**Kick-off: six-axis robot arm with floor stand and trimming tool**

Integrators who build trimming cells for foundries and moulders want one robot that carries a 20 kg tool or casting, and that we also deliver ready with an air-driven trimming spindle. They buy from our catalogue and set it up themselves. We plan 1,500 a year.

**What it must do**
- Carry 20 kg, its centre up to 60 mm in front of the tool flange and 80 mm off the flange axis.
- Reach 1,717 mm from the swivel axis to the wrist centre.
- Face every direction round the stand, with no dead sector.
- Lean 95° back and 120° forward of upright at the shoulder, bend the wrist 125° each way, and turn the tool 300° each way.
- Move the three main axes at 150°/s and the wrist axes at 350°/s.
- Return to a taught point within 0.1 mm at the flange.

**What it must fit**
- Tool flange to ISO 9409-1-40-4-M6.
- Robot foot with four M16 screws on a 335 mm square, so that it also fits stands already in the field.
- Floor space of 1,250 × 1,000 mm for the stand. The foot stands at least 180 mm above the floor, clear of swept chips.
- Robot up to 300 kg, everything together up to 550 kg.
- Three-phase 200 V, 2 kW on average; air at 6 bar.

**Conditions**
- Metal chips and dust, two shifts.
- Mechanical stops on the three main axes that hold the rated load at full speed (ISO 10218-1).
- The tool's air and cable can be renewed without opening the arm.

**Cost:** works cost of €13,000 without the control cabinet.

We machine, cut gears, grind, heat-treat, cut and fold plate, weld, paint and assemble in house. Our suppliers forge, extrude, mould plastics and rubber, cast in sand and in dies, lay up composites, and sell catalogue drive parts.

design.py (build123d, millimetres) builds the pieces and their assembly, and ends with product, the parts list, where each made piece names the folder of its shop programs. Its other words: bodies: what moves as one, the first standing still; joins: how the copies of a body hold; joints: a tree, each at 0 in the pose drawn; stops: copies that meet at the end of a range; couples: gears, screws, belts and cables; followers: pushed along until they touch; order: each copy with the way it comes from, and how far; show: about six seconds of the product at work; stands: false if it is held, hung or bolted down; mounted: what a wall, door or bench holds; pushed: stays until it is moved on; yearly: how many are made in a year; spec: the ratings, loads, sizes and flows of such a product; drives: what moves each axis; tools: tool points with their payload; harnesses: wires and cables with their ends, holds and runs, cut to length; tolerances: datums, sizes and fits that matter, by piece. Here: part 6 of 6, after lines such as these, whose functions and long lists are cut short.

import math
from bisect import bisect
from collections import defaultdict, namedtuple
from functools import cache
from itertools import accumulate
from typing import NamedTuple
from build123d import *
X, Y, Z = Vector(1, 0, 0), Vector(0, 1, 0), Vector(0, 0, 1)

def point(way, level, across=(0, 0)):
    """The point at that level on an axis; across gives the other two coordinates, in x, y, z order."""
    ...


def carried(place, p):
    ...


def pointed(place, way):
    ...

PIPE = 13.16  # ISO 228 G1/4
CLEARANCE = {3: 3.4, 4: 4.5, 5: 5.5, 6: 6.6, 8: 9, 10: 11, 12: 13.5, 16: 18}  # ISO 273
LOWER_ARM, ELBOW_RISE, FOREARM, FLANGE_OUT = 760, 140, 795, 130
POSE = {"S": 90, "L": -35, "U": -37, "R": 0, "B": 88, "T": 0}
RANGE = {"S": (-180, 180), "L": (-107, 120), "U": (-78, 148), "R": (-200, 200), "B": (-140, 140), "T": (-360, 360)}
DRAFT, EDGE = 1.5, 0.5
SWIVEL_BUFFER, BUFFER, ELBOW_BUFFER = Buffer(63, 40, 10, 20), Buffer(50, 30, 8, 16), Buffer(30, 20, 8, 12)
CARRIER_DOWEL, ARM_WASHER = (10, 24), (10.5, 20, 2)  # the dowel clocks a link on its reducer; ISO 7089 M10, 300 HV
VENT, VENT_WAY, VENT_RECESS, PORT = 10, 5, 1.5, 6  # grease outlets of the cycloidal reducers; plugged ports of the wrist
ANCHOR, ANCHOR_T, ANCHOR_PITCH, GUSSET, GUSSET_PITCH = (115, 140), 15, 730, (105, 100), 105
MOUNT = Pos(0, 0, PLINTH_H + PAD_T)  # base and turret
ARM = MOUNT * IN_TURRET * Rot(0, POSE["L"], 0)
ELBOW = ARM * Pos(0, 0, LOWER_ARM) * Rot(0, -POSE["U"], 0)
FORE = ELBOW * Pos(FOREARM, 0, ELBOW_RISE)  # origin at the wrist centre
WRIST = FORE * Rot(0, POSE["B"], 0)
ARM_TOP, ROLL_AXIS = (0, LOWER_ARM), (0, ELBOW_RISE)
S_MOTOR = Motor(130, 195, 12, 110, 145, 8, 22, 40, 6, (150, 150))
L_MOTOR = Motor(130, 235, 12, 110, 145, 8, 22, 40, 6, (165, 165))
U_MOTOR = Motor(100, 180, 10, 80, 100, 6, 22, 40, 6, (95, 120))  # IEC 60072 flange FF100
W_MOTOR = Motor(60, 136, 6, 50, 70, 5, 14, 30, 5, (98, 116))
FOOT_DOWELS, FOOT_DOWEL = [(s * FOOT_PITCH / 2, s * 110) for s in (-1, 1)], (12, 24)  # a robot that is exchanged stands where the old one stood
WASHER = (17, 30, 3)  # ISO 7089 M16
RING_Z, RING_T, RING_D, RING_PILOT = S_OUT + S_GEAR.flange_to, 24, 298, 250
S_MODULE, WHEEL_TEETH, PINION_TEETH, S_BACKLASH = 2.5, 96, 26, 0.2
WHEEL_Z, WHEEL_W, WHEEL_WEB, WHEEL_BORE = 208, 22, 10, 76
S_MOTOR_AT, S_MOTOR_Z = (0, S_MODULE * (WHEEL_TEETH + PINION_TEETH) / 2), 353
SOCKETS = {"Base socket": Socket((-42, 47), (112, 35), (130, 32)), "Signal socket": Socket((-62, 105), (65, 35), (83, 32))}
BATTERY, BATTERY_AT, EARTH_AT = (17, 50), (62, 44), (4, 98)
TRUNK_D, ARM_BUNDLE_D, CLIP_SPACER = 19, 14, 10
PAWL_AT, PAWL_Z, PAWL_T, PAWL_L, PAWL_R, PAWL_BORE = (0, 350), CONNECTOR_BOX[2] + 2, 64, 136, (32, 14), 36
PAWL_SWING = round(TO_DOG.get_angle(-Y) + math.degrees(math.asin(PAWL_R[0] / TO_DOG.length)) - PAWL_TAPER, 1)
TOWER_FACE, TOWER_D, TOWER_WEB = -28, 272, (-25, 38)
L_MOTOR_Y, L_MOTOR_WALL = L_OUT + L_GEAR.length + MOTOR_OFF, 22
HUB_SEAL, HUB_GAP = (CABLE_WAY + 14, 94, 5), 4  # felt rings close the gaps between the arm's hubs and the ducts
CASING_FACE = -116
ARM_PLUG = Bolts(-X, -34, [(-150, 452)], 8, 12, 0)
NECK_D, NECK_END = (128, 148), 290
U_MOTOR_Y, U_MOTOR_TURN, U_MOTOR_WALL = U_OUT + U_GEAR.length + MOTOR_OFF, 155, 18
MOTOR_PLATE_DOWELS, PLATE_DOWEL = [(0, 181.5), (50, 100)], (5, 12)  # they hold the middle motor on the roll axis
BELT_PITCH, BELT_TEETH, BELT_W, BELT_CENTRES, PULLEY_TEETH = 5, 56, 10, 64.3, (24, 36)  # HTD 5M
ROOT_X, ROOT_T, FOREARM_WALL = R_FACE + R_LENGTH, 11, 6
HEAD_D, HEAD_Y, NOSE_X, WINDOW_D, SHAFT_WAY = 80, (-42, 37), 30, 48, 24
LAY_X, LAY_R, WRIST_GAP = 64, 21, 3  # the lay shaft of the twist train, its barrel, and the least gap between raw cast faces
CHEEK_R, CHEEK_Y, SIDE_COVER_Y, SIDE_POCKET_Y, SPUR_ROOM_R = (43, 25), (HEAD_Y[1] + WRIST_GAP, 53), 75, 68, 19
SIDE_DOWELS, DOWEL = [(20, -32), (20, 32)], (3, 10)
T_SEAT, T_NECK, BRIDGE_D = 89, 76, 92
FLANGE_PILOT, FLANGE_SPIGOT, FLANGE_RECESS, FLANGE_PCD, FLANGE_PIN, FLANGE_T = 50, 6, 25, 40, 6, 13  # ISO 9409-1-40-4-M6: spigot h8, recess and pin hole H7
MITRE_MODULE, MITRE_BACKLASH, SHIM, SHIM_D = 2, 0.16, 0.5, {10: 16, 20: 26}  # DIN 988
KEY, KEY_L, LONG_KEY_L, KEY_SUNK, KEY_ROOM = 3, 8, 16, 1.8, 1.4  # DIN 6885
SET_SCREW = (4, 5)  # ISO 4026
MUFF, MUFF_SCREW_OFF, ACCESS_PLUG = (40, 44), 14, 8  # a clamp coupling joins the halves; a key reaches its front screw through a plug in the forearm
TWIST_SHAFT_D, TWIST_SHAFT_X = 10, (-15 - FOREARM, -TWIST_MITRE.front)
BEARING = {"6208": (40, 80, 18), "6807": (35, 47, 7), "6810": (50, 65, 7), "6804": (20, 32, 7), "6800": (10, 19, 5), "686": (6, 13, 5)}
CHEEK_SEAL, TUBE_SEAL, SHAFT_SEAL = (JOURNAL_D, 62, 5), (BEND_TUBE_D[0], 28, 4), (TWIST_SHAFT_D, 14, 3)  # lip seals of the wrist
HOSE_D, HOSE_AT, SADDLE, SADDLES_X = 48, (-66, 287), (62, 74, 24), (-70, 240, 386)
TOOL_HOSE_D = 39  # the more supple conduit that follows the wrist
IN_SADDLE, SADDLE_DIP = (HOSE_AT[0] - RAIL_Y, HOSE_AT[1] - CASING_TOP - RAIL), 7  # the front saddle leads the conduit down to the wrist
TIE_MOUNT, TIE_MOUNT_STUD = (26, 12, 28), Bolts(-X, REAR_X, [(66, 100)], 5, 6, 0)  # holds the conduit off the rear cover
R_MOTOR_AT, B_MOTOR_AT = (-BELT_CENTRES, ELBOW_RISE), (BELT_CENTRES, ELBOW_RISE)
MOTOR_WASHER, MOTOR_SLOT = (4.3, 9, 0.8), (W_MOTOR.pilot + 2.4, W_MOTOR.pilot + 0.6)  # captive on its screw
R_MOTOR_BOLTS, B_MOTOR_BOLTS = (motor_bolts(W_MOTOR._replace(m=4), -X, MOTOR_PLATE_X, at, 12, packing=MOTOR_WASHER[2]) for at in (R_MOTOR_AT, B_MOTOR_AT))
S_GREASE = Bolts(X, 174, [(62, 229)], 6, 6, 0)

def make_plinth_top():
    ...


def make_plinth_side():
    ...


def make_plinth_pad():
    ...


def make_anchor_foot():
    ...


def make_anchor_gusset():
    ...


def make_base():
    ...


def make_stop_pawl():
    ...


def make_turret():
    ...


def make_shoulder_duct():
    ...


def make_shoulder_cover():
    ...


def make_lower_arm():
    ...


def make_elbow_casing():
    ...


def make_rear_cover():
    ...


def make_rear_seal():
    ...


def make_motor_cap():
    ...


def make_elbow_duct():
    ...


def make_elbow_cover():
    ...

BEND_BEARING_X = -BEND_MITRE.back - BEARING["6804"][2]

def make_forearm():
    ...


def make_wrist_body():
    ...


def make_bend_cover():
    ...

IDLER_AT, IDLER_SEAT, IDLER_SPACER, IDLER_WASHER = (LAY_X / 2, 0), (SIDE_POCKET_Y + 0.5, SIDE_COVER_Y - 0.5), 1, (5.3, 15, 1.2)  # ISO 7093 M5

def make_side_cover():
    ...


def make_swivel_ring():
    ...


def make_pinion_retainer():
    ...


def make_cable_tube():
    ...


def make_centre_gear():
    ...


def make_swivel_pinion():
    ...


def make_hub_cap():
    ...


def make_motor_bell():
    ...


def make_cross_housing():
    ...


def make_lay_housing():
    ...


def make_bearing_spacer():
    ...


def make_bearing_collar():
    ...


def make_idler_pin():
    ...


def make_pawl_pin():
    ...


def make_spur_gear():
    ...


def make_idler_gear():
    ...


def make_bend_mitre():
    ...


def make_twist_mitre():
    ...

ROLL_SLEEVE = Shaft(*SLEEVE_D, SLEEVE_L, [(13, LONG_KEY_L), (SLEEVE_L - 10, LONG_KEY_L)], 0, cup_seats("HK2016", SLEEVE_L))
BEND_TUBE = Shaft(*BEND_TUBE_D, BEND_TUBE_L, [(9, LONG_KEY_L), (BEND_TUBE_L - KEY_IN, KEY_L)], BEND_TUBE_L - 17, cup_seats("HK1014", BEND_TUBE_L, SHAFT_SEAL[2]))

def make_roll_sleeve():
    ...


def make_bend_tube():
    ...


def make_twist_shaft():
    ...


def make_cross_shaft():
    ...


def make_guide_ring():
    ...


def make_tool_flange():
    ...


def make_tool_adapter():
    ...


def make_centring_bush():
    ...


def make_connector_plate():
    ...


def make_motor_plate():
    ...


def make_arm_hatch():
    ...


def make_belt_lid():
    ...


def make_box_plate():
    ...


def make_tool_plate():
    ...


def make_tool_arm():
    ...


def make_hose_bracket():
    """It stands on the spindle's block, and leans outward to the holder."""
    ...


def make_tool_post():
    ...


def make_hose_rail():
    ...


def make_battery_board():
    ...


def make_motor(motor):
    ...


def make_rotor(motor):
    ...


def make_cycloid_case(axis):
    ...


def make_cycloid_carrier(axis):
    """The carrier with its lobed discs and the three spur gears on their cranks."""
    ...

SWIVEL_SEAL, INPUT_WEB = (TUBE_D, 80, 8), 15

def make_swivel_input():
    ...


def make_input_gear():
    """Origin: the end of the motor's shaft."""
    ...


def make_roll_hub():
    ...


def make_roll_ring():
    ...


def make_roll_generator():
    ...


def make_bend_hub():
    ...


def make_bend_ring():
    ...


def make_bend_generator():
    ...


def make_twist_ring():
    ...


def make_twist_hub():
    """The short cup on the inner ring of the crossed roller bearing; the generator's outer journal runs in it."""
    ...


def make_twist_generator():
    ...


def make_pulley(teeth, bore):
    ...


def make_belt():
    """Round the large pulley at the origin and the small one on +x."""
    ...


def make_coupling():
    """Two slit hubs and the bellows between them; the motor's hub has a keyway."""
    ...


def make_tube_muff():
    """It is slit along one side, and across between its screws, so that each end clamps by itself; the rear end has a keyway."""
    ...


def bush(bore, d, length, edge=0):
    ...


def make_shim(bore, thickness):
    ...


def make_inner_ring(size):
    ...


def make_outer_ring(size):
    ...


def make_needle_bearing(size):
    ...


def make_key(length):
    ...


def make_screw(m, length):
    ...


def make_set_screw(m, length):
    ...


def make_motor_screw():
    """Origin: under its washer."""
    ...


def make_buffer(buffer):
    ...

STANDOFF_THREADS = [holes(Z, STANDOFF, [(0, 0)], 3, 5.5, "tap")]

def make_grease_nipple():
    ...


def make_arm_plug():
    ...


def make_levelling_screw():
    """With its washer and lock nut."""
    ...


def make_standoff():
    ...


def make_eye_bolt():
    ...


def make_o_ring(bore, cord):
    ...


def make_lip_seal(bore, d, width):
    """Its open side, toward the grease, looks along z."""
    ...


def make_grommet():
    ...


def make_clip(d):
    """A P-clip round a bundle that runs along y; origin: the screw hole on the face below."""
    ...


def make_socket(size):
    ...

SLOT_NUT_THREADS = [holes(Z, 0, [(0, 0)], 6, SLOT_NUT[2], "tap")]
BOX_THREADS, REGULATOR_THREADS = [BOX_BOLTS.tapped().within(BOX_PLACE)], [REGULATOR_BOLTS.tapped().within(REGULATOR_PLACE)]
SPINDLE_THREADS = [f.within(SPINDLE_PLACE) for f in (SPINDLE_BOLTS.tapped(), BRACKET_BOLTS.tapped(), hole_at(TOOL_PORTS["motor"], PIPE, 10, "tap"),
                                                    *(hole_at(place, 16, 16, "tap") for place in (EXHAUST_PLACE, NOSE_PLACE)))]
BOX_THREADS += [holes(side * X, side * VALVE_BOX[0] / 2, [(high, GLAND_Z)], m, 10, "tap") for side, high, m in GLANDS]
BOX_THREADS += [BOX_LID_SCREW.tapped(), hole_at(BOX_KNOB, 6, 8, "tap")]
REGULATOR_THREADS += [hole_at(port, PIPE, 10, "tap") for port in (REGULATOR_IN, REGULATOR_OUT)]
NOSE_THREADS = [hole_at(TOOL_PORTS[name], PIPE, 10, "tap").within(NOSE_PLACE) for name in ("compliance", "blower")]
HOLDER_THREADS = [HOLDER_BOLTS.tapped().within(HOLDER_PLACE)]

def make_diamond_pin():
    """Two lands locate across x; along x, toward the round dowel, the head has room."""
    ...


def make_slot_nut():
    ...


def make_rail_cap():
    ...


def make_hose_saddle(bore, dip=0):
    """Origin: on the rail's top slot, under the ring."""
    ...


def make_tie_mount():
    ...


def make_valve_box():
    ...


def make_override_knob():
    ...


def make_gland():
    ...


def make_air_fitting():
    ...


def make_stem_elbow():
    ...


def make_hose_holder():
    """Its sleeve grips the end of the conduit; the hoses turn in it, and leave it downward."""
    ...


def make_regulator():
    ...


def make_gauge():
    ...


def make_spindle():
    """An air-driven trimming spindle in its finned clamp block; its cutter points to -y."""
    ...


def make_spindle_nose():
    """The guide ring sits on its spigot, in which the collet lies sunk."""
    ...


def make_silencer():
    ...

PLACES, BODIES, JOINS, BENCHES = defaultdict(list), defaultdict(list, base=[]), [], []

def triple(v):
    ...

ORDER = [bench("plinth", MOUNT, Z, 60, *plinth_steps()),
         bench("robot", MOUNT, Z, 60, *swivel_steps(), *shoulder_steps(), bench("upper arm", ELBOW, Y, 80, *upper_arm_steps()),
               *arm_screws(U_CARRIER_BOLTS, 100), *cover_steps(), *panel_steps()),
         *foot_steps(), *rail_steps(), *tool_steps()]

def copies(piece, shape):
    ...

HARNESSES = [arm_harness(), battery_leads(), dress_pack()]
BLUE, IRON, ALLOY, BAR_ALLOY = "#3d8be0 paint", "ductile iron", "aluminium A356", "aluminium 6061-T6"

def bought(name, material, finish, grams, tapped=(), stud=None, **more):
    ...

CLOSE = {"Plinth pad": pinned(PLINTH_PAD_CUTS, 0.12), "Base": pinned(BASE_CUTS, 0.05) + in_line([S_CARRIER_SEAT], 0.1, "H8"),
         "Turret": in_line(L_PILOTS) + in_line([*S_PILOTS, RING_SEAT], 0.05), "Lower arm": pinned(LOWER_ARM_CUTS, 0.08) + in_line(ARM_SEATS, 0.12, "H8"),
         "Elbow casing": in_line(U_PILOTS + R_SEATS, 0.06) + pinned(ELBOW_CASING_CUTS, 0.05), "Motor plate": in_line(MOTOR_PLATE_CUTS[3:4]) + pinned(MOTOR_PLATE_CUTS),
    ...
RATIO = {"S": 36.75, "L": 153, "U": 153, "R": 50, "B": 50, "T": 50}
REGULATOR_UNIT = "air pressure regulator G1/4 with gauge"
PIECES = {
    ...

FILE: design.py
    "Long key": bought("parallel key DIN 6885 A 3 x 3 x 16", "steel", "bright steel", 1),
    **{f"Shim {bore}": bought(f"shim ring DIN 988 {bore} x {d} x {SHIM}", "steel", "bright steel", round((d * d - bore * bore) / 320, 1)) for bore, d in SHIM_D.items()},
    "Idler spacer": bought("shim ring DIN 988 10 x 16 x 1", "steel", "bright steel", 1),
    "Idler washer": bought("large washer ISO 7093 5.3 x 15 x 1.2", "steel", "zinc steel", 1.5),
    "Set screw": {"bought": "ISO4026 M4x5"},
    "Dowel 3x10": {"bought": "ISO2338 3x10"},
    "Dowel 6x16": {"bought": "ISO2338 6x16"},
    "Plate dowel": {"bought": "ISO2338 5x12"},
    "Carrier dowel": {"bought": "ISO2338 10x24"},
    "Foot dowel": {"bought": "ISO2338 12x24"},
    "Diamond pin": bought("locating pin 12 x 24, m6, with flattened head", "steel", "bright steel", 18),
    "Motor screw": bought("cap screw M4 with captive washer ISO 10644", "steel", "blackened steel", 2, stud=(R_MOTOR_BOLTS.m, R_MOTOR_BOLTS.length - MOTOR_WASHER[2])),
    "Washer M10": {"bought": "ISO7089 M10"},
    "Washer M16": {"bought": "ISO7089 M16"},
    "Lip seal": bought("rotary shaft seal 60 x 80 x 8, type A, nbr", "rubber NBR", "black rubber", 35),
    **{piece: bought("rotary shaft seal {} x {} x {}, nbr".format(*size), "rubber NBR", "black rubber", grams)
       for piece, size, grams in (("Cheek seal", CHEEK_SEAL, 8), ("Bend tube seal", TUBE_SEAL, 2), ("Twist shaft seal", SHAFT_SEAL, 0.5))},
    "Sealing cap": bought("sealing cap 48 x 5, nbr on steel", "rubber NBR", BLUE, 15),
    "Grease nipple": bought("grease nipple DIN 71412 A M6", "steel", "zinc steel", 3, stud=(6, S_GREASE.length)),
    "Grease plug": {"bought": "ISO4026 M10x10"},
    "Port plug": {"bought": "ISO4026 M6x6"},
    "Access plug": {"bought": "ISO4026 M8x8"},
    "Hub seal": bought("felt ring 82 x 94 x 5, oiled", "felt", "grey felt", 3),
    "Rear seal": bought("self-adhesive sponge strip 4 x 3, epdm", "EPDM foam", "black rubber", 1),
    "Arm plug": bought("screw plug M8 with collar", "steel", "zinc steel", 30, stud=(ARM_PLUG.m, ARM_PLUG.length)),
    "Eye bolt": bought("eye bolt DIN 580 M12", "steel", "zinc steel", 180, stud=(12, 20)),
    "Levelling screw": bought("levelling screw M16 x 50 with washer and lock nut", "steel", "zinc steel", 120, stud=(16, ANCHOR_T)),
    **{piece: bought(f"stop buffer {b.d} x {b.high}, urethane 95 Shore A, stud M{b.m}", "urethane rubber", BLUE, grams, stud=(b.m, b.stud))
       for piece, b, grams in (("Swivel buffer", SWIVEL_BUFFER, 160), ("Stop buffer", BUFFER, 79), ("Elbow buffer", ELBOW_BUFFER, 32))},
    "Grommet": bought("split rubber grommet 13 for a hole of 22", "rubber", "black rubber", 5),
    "Trunk clip": bought(f"P-clip {TRUNK_D} mm, rubber-lined steel, M5", "steel", "zinc steel", 12),
    "Arm clip": bought(f"P-clip {ARM_BUNDLE_D} mm, rubber-lined steel, M5", "steel", "zinc steel", 10),
    "Battery clip": bought("P-clip 17 mm, nylon, M5", "PA6", "black plastic", 3),
    "Clip spacer": bought("aluminium spacer 12 x 5.5 x 10", "aluminium", "aluminium", 2.5),
    "Base socket": bought("heavy-duty bulkhead socket 24B, earthed frame with six crimp modules: 3 of 4 x 40 A 830 V, 2 of 8 x 16 A 400 V, 1 of 12 x 10 A 250 V", "aluminium", "grey paint", 330),
    "Signal socket": bought("heavy-duty bulkhead socket 10B, 42 crimp contacts, 10 A 250 V", "aluminium", "grey paint", 160),
    "Standoff": bought("hexagon standoff M3 x 8, male and female", "brass", "brass", 1.5, STANDOFF_THREADS, (3, 4)),
    "Battery": bought("encoder backup cell ER17500, 3.6 V, with leads", "steel", "purple plastic", 20),
    "Slot nut": bought("slot nut M6, slot 8", "steel", "zinc steel", 8, SLOT_NUT_THREADS),
    "Rail cap": bought("profile end cap 40 x 40", "PA6", "black plastic", 6),
    "Front rail cap": bought("profile end cap 40 x 40, yellow", "PA6", "#f6dc78 plastic", 6),
    "Hose saddle": bought("conduit support 48, grey", "PA6", "#5a564e plastic", 80),

    "Front hose saddle": bought("conduit support 39, yellow", "PA6", "#f6dc78 plastic", 80),
    "Tie mount": bought("stand-off cable tie mount with stud M5", "steel", "blackened steel", 34, stud=(TIE_MOUNT_STUD.m, TIE_MOUNT_STUD.length)),
    "Valve box": bought("valve box 98 x 80 x 36, 24 V", "aluminium", "#dcb996 paint", 320, BOX_THREADS),
    "Override knob": bought("manual override knob M6 for the valve box", "PA6", "black plastic", 2, stud=(6, 6)),
    "Cable gland": bought("cable gland M12", "PA6", "black plastic", 6, stud=(12, 8)),
    "Air fitting": bought("push-in fitting G1/4 for tube 10", "brass", "blackened steel", 22, stud=(PIPE, 8)),
    "Stem elbow": bought("swivel elbow G1/4 with plug-in stem 10", "brass", "blackened steel", 45, stud=(PIPE, 8)),
    "Hose holder": bought("conduit end clamp 39 with angled outlet, yellow", "PA6", "#f6dc78 plastic", 320, HOLDER_THREADS),
    "Air regulator": bought(REGULATOR_UNIT, "aluminium", "#3a241c paint", 130, REGULATOR_THREADS),
    "Air gauge": bought(REGULATOR_UNIT, "steel", "white paint", 40),
    "Spindle": bought("pneumatic trimming spindle, 6 bar, in clamp block", "aluminium", "#8c887c paint", 1500, SPINDLE_THREADS),
    "Spindle nose": bought("compliant spindle head M16 with chip blower, collet and burr 6", "steel", "blackened steel", 1100, NOSE_THREADS, stud=(16, 12)),
    "Silencer": bought("exhaust silencer M16", "PA6", "#f6e690 plastic", 140, stud=(16, 12)),
    **{f"Bearing {size} {ring} ring": bought(f"ball bearing {size}-2RS C3, {bore} x {d} x {width}", "bearing steel", "bright steel", round((d * d - bore * bore) * width / 440, 1))
       for size, (bore, d, width) in BEARING.items() for ring in ("inner", "outer")},
    **{piece: {"bought": piece.replace("O-ring", "ORING"), "material": "rubber NBR"} for piece in PLACES if piece.startswith("O-ring")},
    **{piece: {"bought": piece.replace("Screw", "ISO4762")} for piece in PLACES if piece.startswith("Screw")},
}


# ---------------------------------------------------------------- motion
def hinge(name, on, place, way, across=(0, 0), level=0, moves=None):
    travel = {"range": [end - POSE[name] for end in RANGE[name]]} if name in RANGE else {}
    return {"name": name, "type": "hinge", "on": on, "moves": moves or name, "at": triple(carried(place, point(way, level, across))), "axis": triple(pointed(place, way)), **travel}


def geared(follows, drive, ratio, follower, driver, **how):
    return {"follows": follows, "drive": drive, "ratio": ratio, "between": [follower, driver], **how}


def driven(joint, motor, rated, peak, speed, **more):
    return {"joint": joint, "by": [motor, motor.replace("motor", "rotor")], "rated": rated, "peak": peak, "speed": speed, "brake": True, **more}


JOINTS = [
    hinge("S", "base", MOUNT, Z, level=RING_Z, moves="turret"), hinge("L", "turret", ARM, Y, level=TOWER_FACE, moves="lower arm"),
    hinge("U", "lower arm", ELBOW, -Y, level=CASING_FACE, moves="elbow"), hinge("R", "elbow", FORE, X, level=ROOT_X, moves="forearm"),
    hinge("B", "forearm", FORE, Y, moves="wrist"),
    hinge("T", "wrist", WRIST, X, level=FLANGE_OUT, moves="flange") | {"after": {"B": -POSE["B"]}},
    hinge("pawl", "base", MOUNT, Z, PAWL_AT, PAWL_Z) | {"range": [-PAWL_SWING, PAWL_SWING]},
    hinge("S input", "turret", MOUNT, Z, level=WHEEL_Z), hinge("S rotor", "turret", MOUNT, Z, S_MOTOR_AT, S_MOTOR_Z),
    hinge("L rotor", "turret", ARM, Y, level=L_MOTOR_Y), hinge("U rotor", "elbow", ELBOW, -Y, level=U_MOTOR_Y),
    hinge("R sleeve", "elbow", ELBOW, X, ROLL_AXIS, NECK_END), hinge("R rotor", "elbow", ELBOW, X, R_MOTOR_AT),
    hinge("B input", "forearm", FORE, -Y, level=HEAD_Y[0]), hinge("B tube", "forearm", FORE, -X, level=BEND_BEARING_X), hinge("B rotor", "elbow", ELBOW, -X, B_MOTOR_AT),
    hinge("T input", "wrist", WRIST, X, level=T_SEAT), hinge("T lay", "wrist", WRIST, Y, (LAY_X, 0), HEAD_Y[1]), hinge("T idler", "wrist", WRIST, Y, IDLER_AT, CHEEK_Y[1]),
    hinge("T cross", "wrist", WRIST, Y, level=HEAD_Y[1]),
    hinge("T drag", "forearm", FORE, -X, level=BEND_BEARING_X), hinge("T shaft", "T drag", FORE, -X, level=BEND_BEARING_X)]
BELT_RATIO = PULLEY_TEETH[1] / PULLEY_TEETH[0]
COUPLES = [
    geared("S input", "S", RATIO["S"], "Swivel reducer input-1", "Swivel reducer carrier-1", unit=True),
    geared("S rotor", "S input", -WHEEL_TEETH / PINION_TEETH, "Swivel pinion-1", "Centre gear-1"),
    geared("L rotor", "L", RATIO["L"], "Shoulder reducer input gear-1", "Shoulder reducer carrier-1", unit=True),
    geared("U rotor", "U", -RATIO["U"], "Elbow reducer input gear-1", "Elbow reducer carrier-1", unit=True),
    geared("R sleeve", "R", -RATIO["R"], "Roll wave generator-1", "Roll reducer output-1", unit=True),
    geared("R rotor", "R sleeve", BELT_RATIO, "Motor pulley-1", "Roll pulley-1", belt="Timing belt-1"),
    geared("B input", "B", RATIO["B"], "Bend wave generator-1", "Bend reducer output-1", unit=True),
    geared("B tube", "B input", -1, "Bend mitre gear-1", "Bend mitre gear-2"),
    geared("B rotor", "B tube", BELT_RATIO, "Motor pulley-2", "Bend pulley-1", belt="Timing belt-2"),
    geared("T input", "T", -RATIO["T"], "Twist wave generator-1", "Twist reducer output-1", unit=True),
    geared("T lay", "T input", -1, "Twist mitre gear-3", "Twist mitre gear-4"),
    geared("T idler", "T lay", -1, "Idler gear-1", "Spur gear-2"),
    geared("T cross", "T idler", -1, "Spur gear-1", "Idler gear-1"),
    geared("T drag", "B", -1, "Twist mitre gear-1", "Twist mitre gear-2"),
    geared("T shaft", "T cross", -1, "Twist mitre gear-1", "Twist mitre gear-2")]

if __name__ == "__main__":
    assembly = Compound(children=[
        *copies("Plinth top", make_plinth_top()),  # Plinth top
        *copies("Plinth side", make_plinth_side()),  # Plinth side
        *copies("Plinth pad", make_plinth_pad()),  # Plinth pad
        *copies("Anchor foot", make_anchor_foot()),  # Anchor foot
        *copies("Anchor gusset", make_anchor_gusset()),  # Anchor gusset
        *copies("Base", make_base()),  # Base
        *copies("Turret", make_turret()),  # Turret
        *copies("Lower arm", make_lower_arm()),  # Lower arm
        *copies("Shoulder duct", make_shoulder_duct()),  # Shoulder duct
        *copies("Shoulder cover", make_shoulder_cover()),  # Shoulder cover
        *copies("Elbow casing", make_elbow_casing()),  # Elbow casing
        *copies("Rear cover", make_rear_cover()),  # Rear cover
        *copies("Motor cap", make_motor_cap()),  # Motor cap
        *copies("Elbow duct", make_elbow_duct()),  # Elbow duct
        *copies("Elbow cover", make_elbow_cover()),  # Elbow cover
        *copies("Forearm", make_forearm()),  # Forearm
        *copies("Wrist body", make_wrist_body()),  # Wrist body
        *copies("Bend cover", make_bend_cover()),  # Bend cover
        *copies("Side cover", make_side_cover()),  # Side cover
        *copies("Connector plate", make_connector_plate()),  # Connector plate
        *copies("Arm hatch", make_arm_hatch()),  # Arm hatch
        *copies("Belt lid", make_belt_lid()),  # Belt lid
        *copies("Motor plate", make_motor_plate()),  # Motor plate
        *copies("Swivel ring", make_swivel_ring()),  # Swivel ring
        *copies("Cable tube", make_cable_tube()),  # Cable tube
        *copies("Hub cap", make_hub_cap()),  # Hub cap
        *copies("Motor bell", make_motor_bell()),  # Motor bell
        *copies("Swivel pinion", make_swivel_pinion()),  # Swivel pinion
        *copies("Spur gear", make_spur_gear()),  # Spur gear
        *copies("Idler gear", make_idler_gear()),  # Idler gear
        *copies("Bend mitre gear", make_bend_mitre()),  # Bend mitre gear
        *copies("Twist mitre gear", make_twist_mitre()),  # Twist mitre gear
        *copies("Centre gear", make_centre_gear()),  # Centre gear
        *copies("Roll sleeve", make_roll_sleeve()),  # Roll sleeve
        *copies("Bend tube", make_bend_tube()),  # Bend tube
        *copies("Cross shaft", make_cross_shaft()),  # Cross shaft
        *copies("Twist shaft", make_twist_shaft()),  # Twist shaft
        *copies("Tube muff", make_tube_muff()),  # Tube muff
        *copies("Stop pawl", make_stop_pawl()),  # Stop pawl
        *copies("Pawl pin", make_pawl_pin()),  # Pawl pin
        *copies("Cross shaft housing", make_cross_housing()),  # Cross shaft housing
        *copies("Lay shaft housing", make_lay_housing()),  # Lay shaft housing
        *copies("Tool flange", make_tool_flange()),  # Tool flange
        *copies("Centring bush", make_centring_bush()),  # Centring bush
        *copies("Pinion retainer", make_pinion_retainer()),  # Pinion retainer
        *copies("Battery board", make_battery_board()),  # Battery board
        *copies("Hose rail", make_hose_rail()),  # Hose rail
        *copies("Box plate", make_box_plate()),  # Box plate
        *copies("Tool adapter", make_tool_adapter()),  # Tool adapter
        *copies("Tool plate", make_tool_plate()),  # Tool plate
        *copies("Tool post", make_tool_post()),  # Tool post
        *copies("Tool arm", make_tool_arm()),  # Tool arm
        *copies("Hose bracket", make_hose_bracket()),  # Hose bracket
        *copies("Guide ring", make_guide_ring()),  # Guide ring
        *copies("Bearing spacer", make_bearing_spacer()),  # Bearing spacer
        *copies("Bearing collar", make_bearing_collar()),  # Bearing collar
        *copies("Swivel motor", make_motor(S_MOTOR)),  # Swivel motor
        *copies("Swivel rotor", make_rotor(S_MOTOR)),  # Swivel rotor
        *copies("Shoulder motor", make_motor(L_MOTOR)),  # Shoulder motor
        *copies("Shoulder rotor", make_rotor(L_MOTOR)),  # Shoulder rotor
        *copies("Elbow motor", make_motor(U_MOTOR)),  # Elbow motor
        *copies("Elbow rotor", make_rotor(U_MOTOR)),  # Elbow rotor
        *copies("Wrist motor", make_motor(W_MOTOR)),  # Wrist motor
        *copies("Wrist rotor", make_rotor(W_MOTOR)),  # Wrist rotor
        *copies("Swivel reducer case", make_cycloid_case("S")),  # Swivel reducer case
        *copies("Swivel reducer carrier", make_cycloid_carrier("S")),  # Swivel reducer carrier
        *copies("Swivel reducer input", make_swivel_input()),  # Swivel reducer input
        *copies("Shoulder reducer case", make_cycloid_case("L")),  # Shoulder reducer case
        *copies("Shoulder reducer carrier", make_cycloid_carrier("L")),  # Shoulder reducer carrier
        *copies("Shoulder reducer input gear", make_input_gear()),  # Shoulder reducer input gear
        *copies("Elbow reducer case", make_cycloid_case("U")),  # Elbow reducer case
        *copies("Elbow reducer carrier", make_cycloid_carrier("U")),  # Elbow reducer carrier
        *copies("Elbow reducer input gear", make_input_gear()),  # Elbow reducer input gear
        *copies("Roll reducer hub", make_roll_hub()),  # Roll reducer hub
        *copies("Roll reducer output", make_roll_ring()),  # Roll reducer output
        *copies("Roll wave generator", make_roll_generator()),  # Roll wave generator
        *copies("Bend reducer hub", make_bend_hub()),  # Bend reducer hub
        *copies("Bend reducer output", make_bend_ring()),  # Bend reducer output
        *copies("Bend wave generator", make_bend_generator()),  # Bend wave generator
        *copies("Twist reducer housing", make_twist_ring()),  # Twist reducer housing
        *copies("Twist reducer output", make_twist_hub()),  # Twist reducer output
        *copies("Twist wave generator", make_twist_generator()),  # Twist wave generator
        *copies("Motor pulley", make_pulley(PULLEY_TEETH[0], W_MOTOR.shaft)),  # Motor pulley
        *copies("Bend pulley", make_pulley(PULLEY_TEETH[1], BEND_TUBE.d)),  # Bend pulley
        *copies("Roll pulley", make_pulley(PULLEY_TEETH[1], ROLL_SLEEVE.d)),  # Roll pulley
        *copies("Timing belt", make_belt()),  # Timing belt
        *copies("Coupling", make_coupling()),  # Coupling
        *copies("Needle bearing HK1014", make_needle_bearing("HK1014")),  # Needle bearing HK1014
        *copies("Needle bearing HK2016", make_needle_bearing("HK2016")),  # Needle bearing HK2016
        *copies("Thrust washer", bush(TWIST_SHAFT_D + 0.2, 18, 1)),  # Thrust washer
        *copies("Parallel key", make_key(KEY_L)),  # Parallel key
        *copies("Long key", make_key(LONG_KEY_L)),  # Long key
        *copies("Shim 10", make_shim(10, SHIM)),  # Shim 10
        *copies("Shim 20", make_shim(20, SHIM)),  # Shim 20
        *copies("Idler spacer", make_shim(10, IDLER_SPACER)),  # Idler spacer
        *copies("Idler washer", bush(*IDLER_WASHER)),  # Idler washer
        *copies("Set screw", make_set_screw(*SET_SCREW)),  # Set screw
        *copies("Dowel 3x10", bush(0, *DOWEL, 0.3)),  # Dowel 3x10
        *copies("Dowel 6x16", bush(0, FLANGE_PIN, 16, EDGE)),  # Dowel 6x16
        *copies("Idler pin", make_idler_pin()),  # Idler pin
        *copies("Plate dowel", bush(0, *PLATE_DOWEL, EDGE)),  # Plate dowel
        *copies("Carrier dowel", bush(0, *CARRIER_DOWEL, 1)),  # Carrier dowel
        *copies("Foot dowel", bush(0, *FOOT_DOWEL, 1)),  # Foot dowel
        *copies("Diamond pin", make_diamond_pin()),  # Diamond pin
        *copies("Motor screw", make_motor_screw()),  # Motor screw
        *copies("Washer M10", bush(*ARM_WASHER)),  # Washer M10
        *copies("Washer M16", bush(*WASHER)),  # Washer M16
        *copies("Lip seal", make_lip_seal(*SWIVEL_SEAL)),  # Lip seal
        *copies("Cheek seal", make_lip_seal(*CHEEK_SEAL)),  # Cheek seal
        *copies("Bend tube seal", make_lip_seal(*TUBE_SEAL)),  # Bend tube seal
        *copies("Twist shaft seal", make_lip_seal(*SHAFT_SEAL)),  # Twist shaft seal
        *copies("Sealing cap", bush(0, WINDOW_D, 5, EDGE)),  # Sealing cap
        *copies("Grease nipple", make_grease_nipple()),  # Grease nipple
        *copies("Grease plug", make_set_screw(VENT, VENT)),  # Grease plug
        *copies("Port plug", make_set_screw(PORT, PORT)),  # Port plug
        *copies("Access plug", make_set_screw(ACCESS_PLUG, ACCESS_PLUG)),  # Access plug
        *copies("Hub seal", bush(*HUB_SEAL)),  # Hub seal
        *copies("Rear seal", make_rear_seal()),  # Rear seal
        *copies("Arm plug", make_arm_plug()),  # Arm plug
        *copies("Eye bolt", make_eye_bolt()),  # Eye bolt
        *copies("Levelling screw", make_levelling_screw()),  # Levelling screw
        *copies("Swivel buffer", make_buffer(SWIVEL_BUFFER)),  # Swivel buffer
        *copies("Stop buffer", make_buffer(BUFFER)),  # Stop buffer
        *copies("Elbow buffer", make_buffer(ELBOW_BUFFER)),  # Elbow buffer
        *copies("Grommet", make_grommet()),  # Grommet
        *copies("Trunk clip", make_clip(TRUNK_D)),  # Trunk clip
        *copies("Arm clip", make_clip(ARM_BUNDLE_D)),  # Arm clip
        *copies("Battery clip", make_clip(BATTERY[0])),  # Battery clip
        *copies("Clip spacer", bush(CLEARANCE[5], 12, CLIP_SPACER)),  # Clip spacer
        *copies("Base socket", make_socket(SOCKETS["Base socket"])),  # Base socket
        *copies("Signal socket", make_socket(SOCKETS["Signal socket"])),  # Signal socket
        *copies("Standoff", make_standoff()),  # Standoff
        *copies("Battery", bush(0, *BATTERY, 1)),  # Battery
        *copies("Slot nut", make_slot_nut()),  # Slot nut
        *copies("Rail cap", make_rail_cap()),  # Rail cap
        *copies("Front rail cap", make_rail_cap()),  # Front rail cap
        *copies("Hose saddle", make_hose_saddle(HOSE_D)),  # Hose saddle
        *copies("Front hose saddle", make_hose_saddle(TOOL_HOSE_D, SADDLE_DIP)),  # Front hose saddle
        *copies("Tie mount", make_tie_mount()),  # Tie mount
        *copies("Valve box", make_valve_box()),  # Valve box
        *copies("Override knob", make_override_knob()),  # Override knob
        *copies("Cable gland", make_gland()),  # Cable gland
        *copies("Air fitting", make_air_fitting()),  # Air fitting
        *copies("Stem elbow", make_stem_elbow()),  # Stem elbow
        *copies("Hose holder", make_hose_holder()),  # Hose holder
        *copies("Air regulator", make_regulator()),  # Air regulator
        *copies("Air gauge", make_gauge()),  # Air gauge
        *copies("Spindle", make_spindle()),  # Spindle
        *copies("Spindle nose", make_spindle_nose()),  # Spindle nose
        *copies("Silencer", make_silencer()),  # Silencer
        *copies("Bearing 6208 inner ring", make_inner_ring("6208")),  # Bearing 6208 inner ring
        *copies("Bearing 6208 outer ring", make_outer_ring("6208")),  # Bearing 6208 outer ring
        *copies("Bearing 6807 inner ring", make_inner_ring("6807")),  # Bearing 6807 inner ring
        *copies("Bearing 6807 outer ring", make_outer_ring("6807")),  # Bearing 6807 outer ring
        *copies("Bearing 6810 inner ring", make_inner_ring("6810")),  # Bearing 6810 inner ring
        *copies("Bearing 6810 outer ring", make_outer_ring("6810")),  # Bearing 6810 outer ring
        *copies("Bearing 6804 inner ring", make_inner_ring("6804")),  # Bearing 6804 inner ring
        *copies("Bearing 6804 outer ring", make_outer_ring("6804")),  # Bearing 6804 outer ring
        *copies("Bearing 6800 inner ring", make_inner_ring("6800")),  # Bearing 6800 inner ring
        *copies("Bearing 6800 outer ring", make_outer_ring("6800")),  # Bearing 6800 outer ring
        *copies("Bearing 686 inner ring", make_inner_ring("686")),  # Bearing 686 inner ring
        *copies("Bearing 686 outer ring", make_outer_ring("686")),  # Bearing 686 outer ring
        *copies("O-ring 9x2", make_o_ring(9, 2)),  # O-ring 9x2
        *copies("O-ring 32x1.5", make_o_ring(32, 1.5)),  # O-ring 32x1.5
        *copies("O-ring 49x1.5", make_o_ring(49, 1.5)),  # O-ring 49x1.5
        *copies("O-ring 60x2", make_o_ring(60, 2)),  # O-ring 60x2
        *copies("O-ring 68x1.5", make_o_ring(68, 1.5)),  # O-ring 68x1.5
        *copies("O-ring 70x3", make_o_ring(70, 3)),  # O-ring 70x3
        *copies("O-ring 80x2", make_o_ring(80, 2)),  # O-ring 80x2
        *copies("O-ring 105x3", make_o_ring(105, 3)),  # O-ring 105x3
        *copies("O-ring 110x2", make_o_ring(110, 2)),  # O-ring 110x2
        *copies("O-ring 125x3", make_o_ring(125, 3)),  # O-ring 125x3
        *copies("O-ring 155x3", make_o_ring(155, 3)),  # O-ring 155x3
        *copies("O-ring 194x3", make_o_ring(194, 3)),  # O-ring 194x3
        *copies("O-ring 195x3", make_o_ring(195, 3)),  # O-ring 195x3
        *copies("O-ring 250x2", make_o_ring(250, 2)),  # O-ring 250x2
        *copies("Screw M3x6", make_screw(3, 6)),  # Screw M3x6
        *copies("Screw M3x8", make_screw(3, 8)),  # Screw M3x8
        *copies("Screw M3x16", make_screw(3, 16)),  # Screw M3x16
        *copies("Screw M3x20", make_screw(3, 20)),  # Screw M3x20
        *copies("Screw M3x35", make_screw(3, 35)),  # Screw M3x35
        *copies("Screw M4x8", make_screw(4, 8)),  # Screw M4x8
        *copies("Screw M4x12", make_screw(4, 12)),  # Screw M4x12
        *copies("Screw M4x16", make_screw(4, 16)),  # Screw M4x16
        *copies("Screw M5x8", make_screw(5, 8)),  # Screw M5x8
        *copies("Screw M5x12", make_screw(5, 12)),  # Screw M5x12
        *copies("Screw M5x16", make_screw(5, 16)),  # Screw M5x16
        *copies("Screw M5x20", make_screw(5, 20)),  # Screw M5x20
        *copies("Screw M5x35", make_screw(5, 35)),  # Screw M5x35
        *copies("Screw M5x50", make_screw(5, 50)),  # Screw M5x50
        *copies("Screw M5x60", make_screw(5, 60)),  # Screw M5x60
        *copies("Screw M6x8", make_screw(6, 8)),  # Screw M6x8
        *copies("Screw M6x14", make_screw(6, 14)),  # Screw M6x14
        *copies("Screw M6x20", make_screw(6, 20)),  # Screw M6x20
        *copies("Screw M6x30", make_screw(6, 30)),  # Screw M6x30
        *copies("Screw M6x40", make_screw(6, 40)),  # Screw M6x40
        *copies("Screw M6x60", make_screw(6, 60)),  # Screw M6x60
        *copies("Screw M6x65", make_screw(6, 65)),  # Screw M6x65
        *copies("Screw M8x25", make_screw(8, 25)),  # Screw M8x25
        *copies("Screw M8x40", make_screw(8, 40)),  # Screw M8x40
        *copies("Screw M10x30", make_screw(10, 30)),  # Screw M10x30
        *copies("Screw M10x40", make_screw(10, 40)),  # Screw M10x40
        *copies("Screw M10x45", make_screw(10, 45)),  # Screw M10x45
        *copies("Screw M12x20", make_screw(12, 20)),  # Screw M12x20
        *copies("Screw M12x40", make_screw(12, 40)),  # Screw M12x40
        *copies("Screw M16x60", make_screw(16, 60)),  # Screw M16x60
    ])

product = {
    "name": "Six-axis industrial robot arm",
    "yearly": 1500,
    "pieces": PIECES,
    "bodies": BODIES,
    "joins": JOINS,  # pressed dowels, keys, the lip seal and the sealing cap are drawn at their nominal sizes, without the oversize that they are sold with
    "joints": JOINTS,
    "couples": COUPLES,
    "followers": [{"joint": "pawl", "between": ["Stop pawl-1", "Turret-1"], "pushed": True}],
    "stops": [{"joint": "pawl", "at": s * PAWL_SWING, "between": ["Stop pawl-1", f"Swivel buffer-{k + 1}"]} for k, s in enumerate((-1, 1))],
    "drives": [driven("S", "Swivel motor-1", 900, 2450, 150), driven("L", "Shoulder motor-1", 1400, 3600, 150), driven("U", "Elbow motor-1", 390, 1030, 150),
               driven("R", "Wrist motor-1", 66, 160, 400), driven("B", "Wrist motor-2", 51, 127, 400, **{"with": "R"}), driven("T", "Wrist motor-3", 25, 56, 600, **{"with": "B"})],
    "tools": [{"on": "Tool flange-1", "at": triple(carried(WRIST, X * FLANGE_OUT)), "payload_kg": 20}],
    "harnesses": HARNESSES,
    "tolerances": {piece: {"general": "ISO 2768-mK", "features": features} for piece, features in CLOSE.items()},
    "order": BENCHES + ORDER,
    "show": [{"move": {"S": -110, "L": 50, "U": 25, "B": -25, "T": -90}, "seconds": 1.5},
             {"move": {"S": -20, "L": 65, "U": 35, "R": 60, "B": -60, "T": 45}, "seconds": 1.5},
             {"move": {"S": 70, "L": 50, "U": 20, "R": -60, "B": -40, "T": -120}, "seconds": 1.5},
             {"move": dict.fromkeys(RANGE, 0), "seconds": 1.5}],
    "stands": False,
    "mounted": [f"Anchor foot-{k + 1}" for k in range(4)],
    # 269 kg for the bare arm; 217 kg for the plinth and 6 kg for rail and tool are estimates. The power is the mean over a work cycle.
    "spec": {"grams": 492000, "volts": 200, "watts": 2000},
}
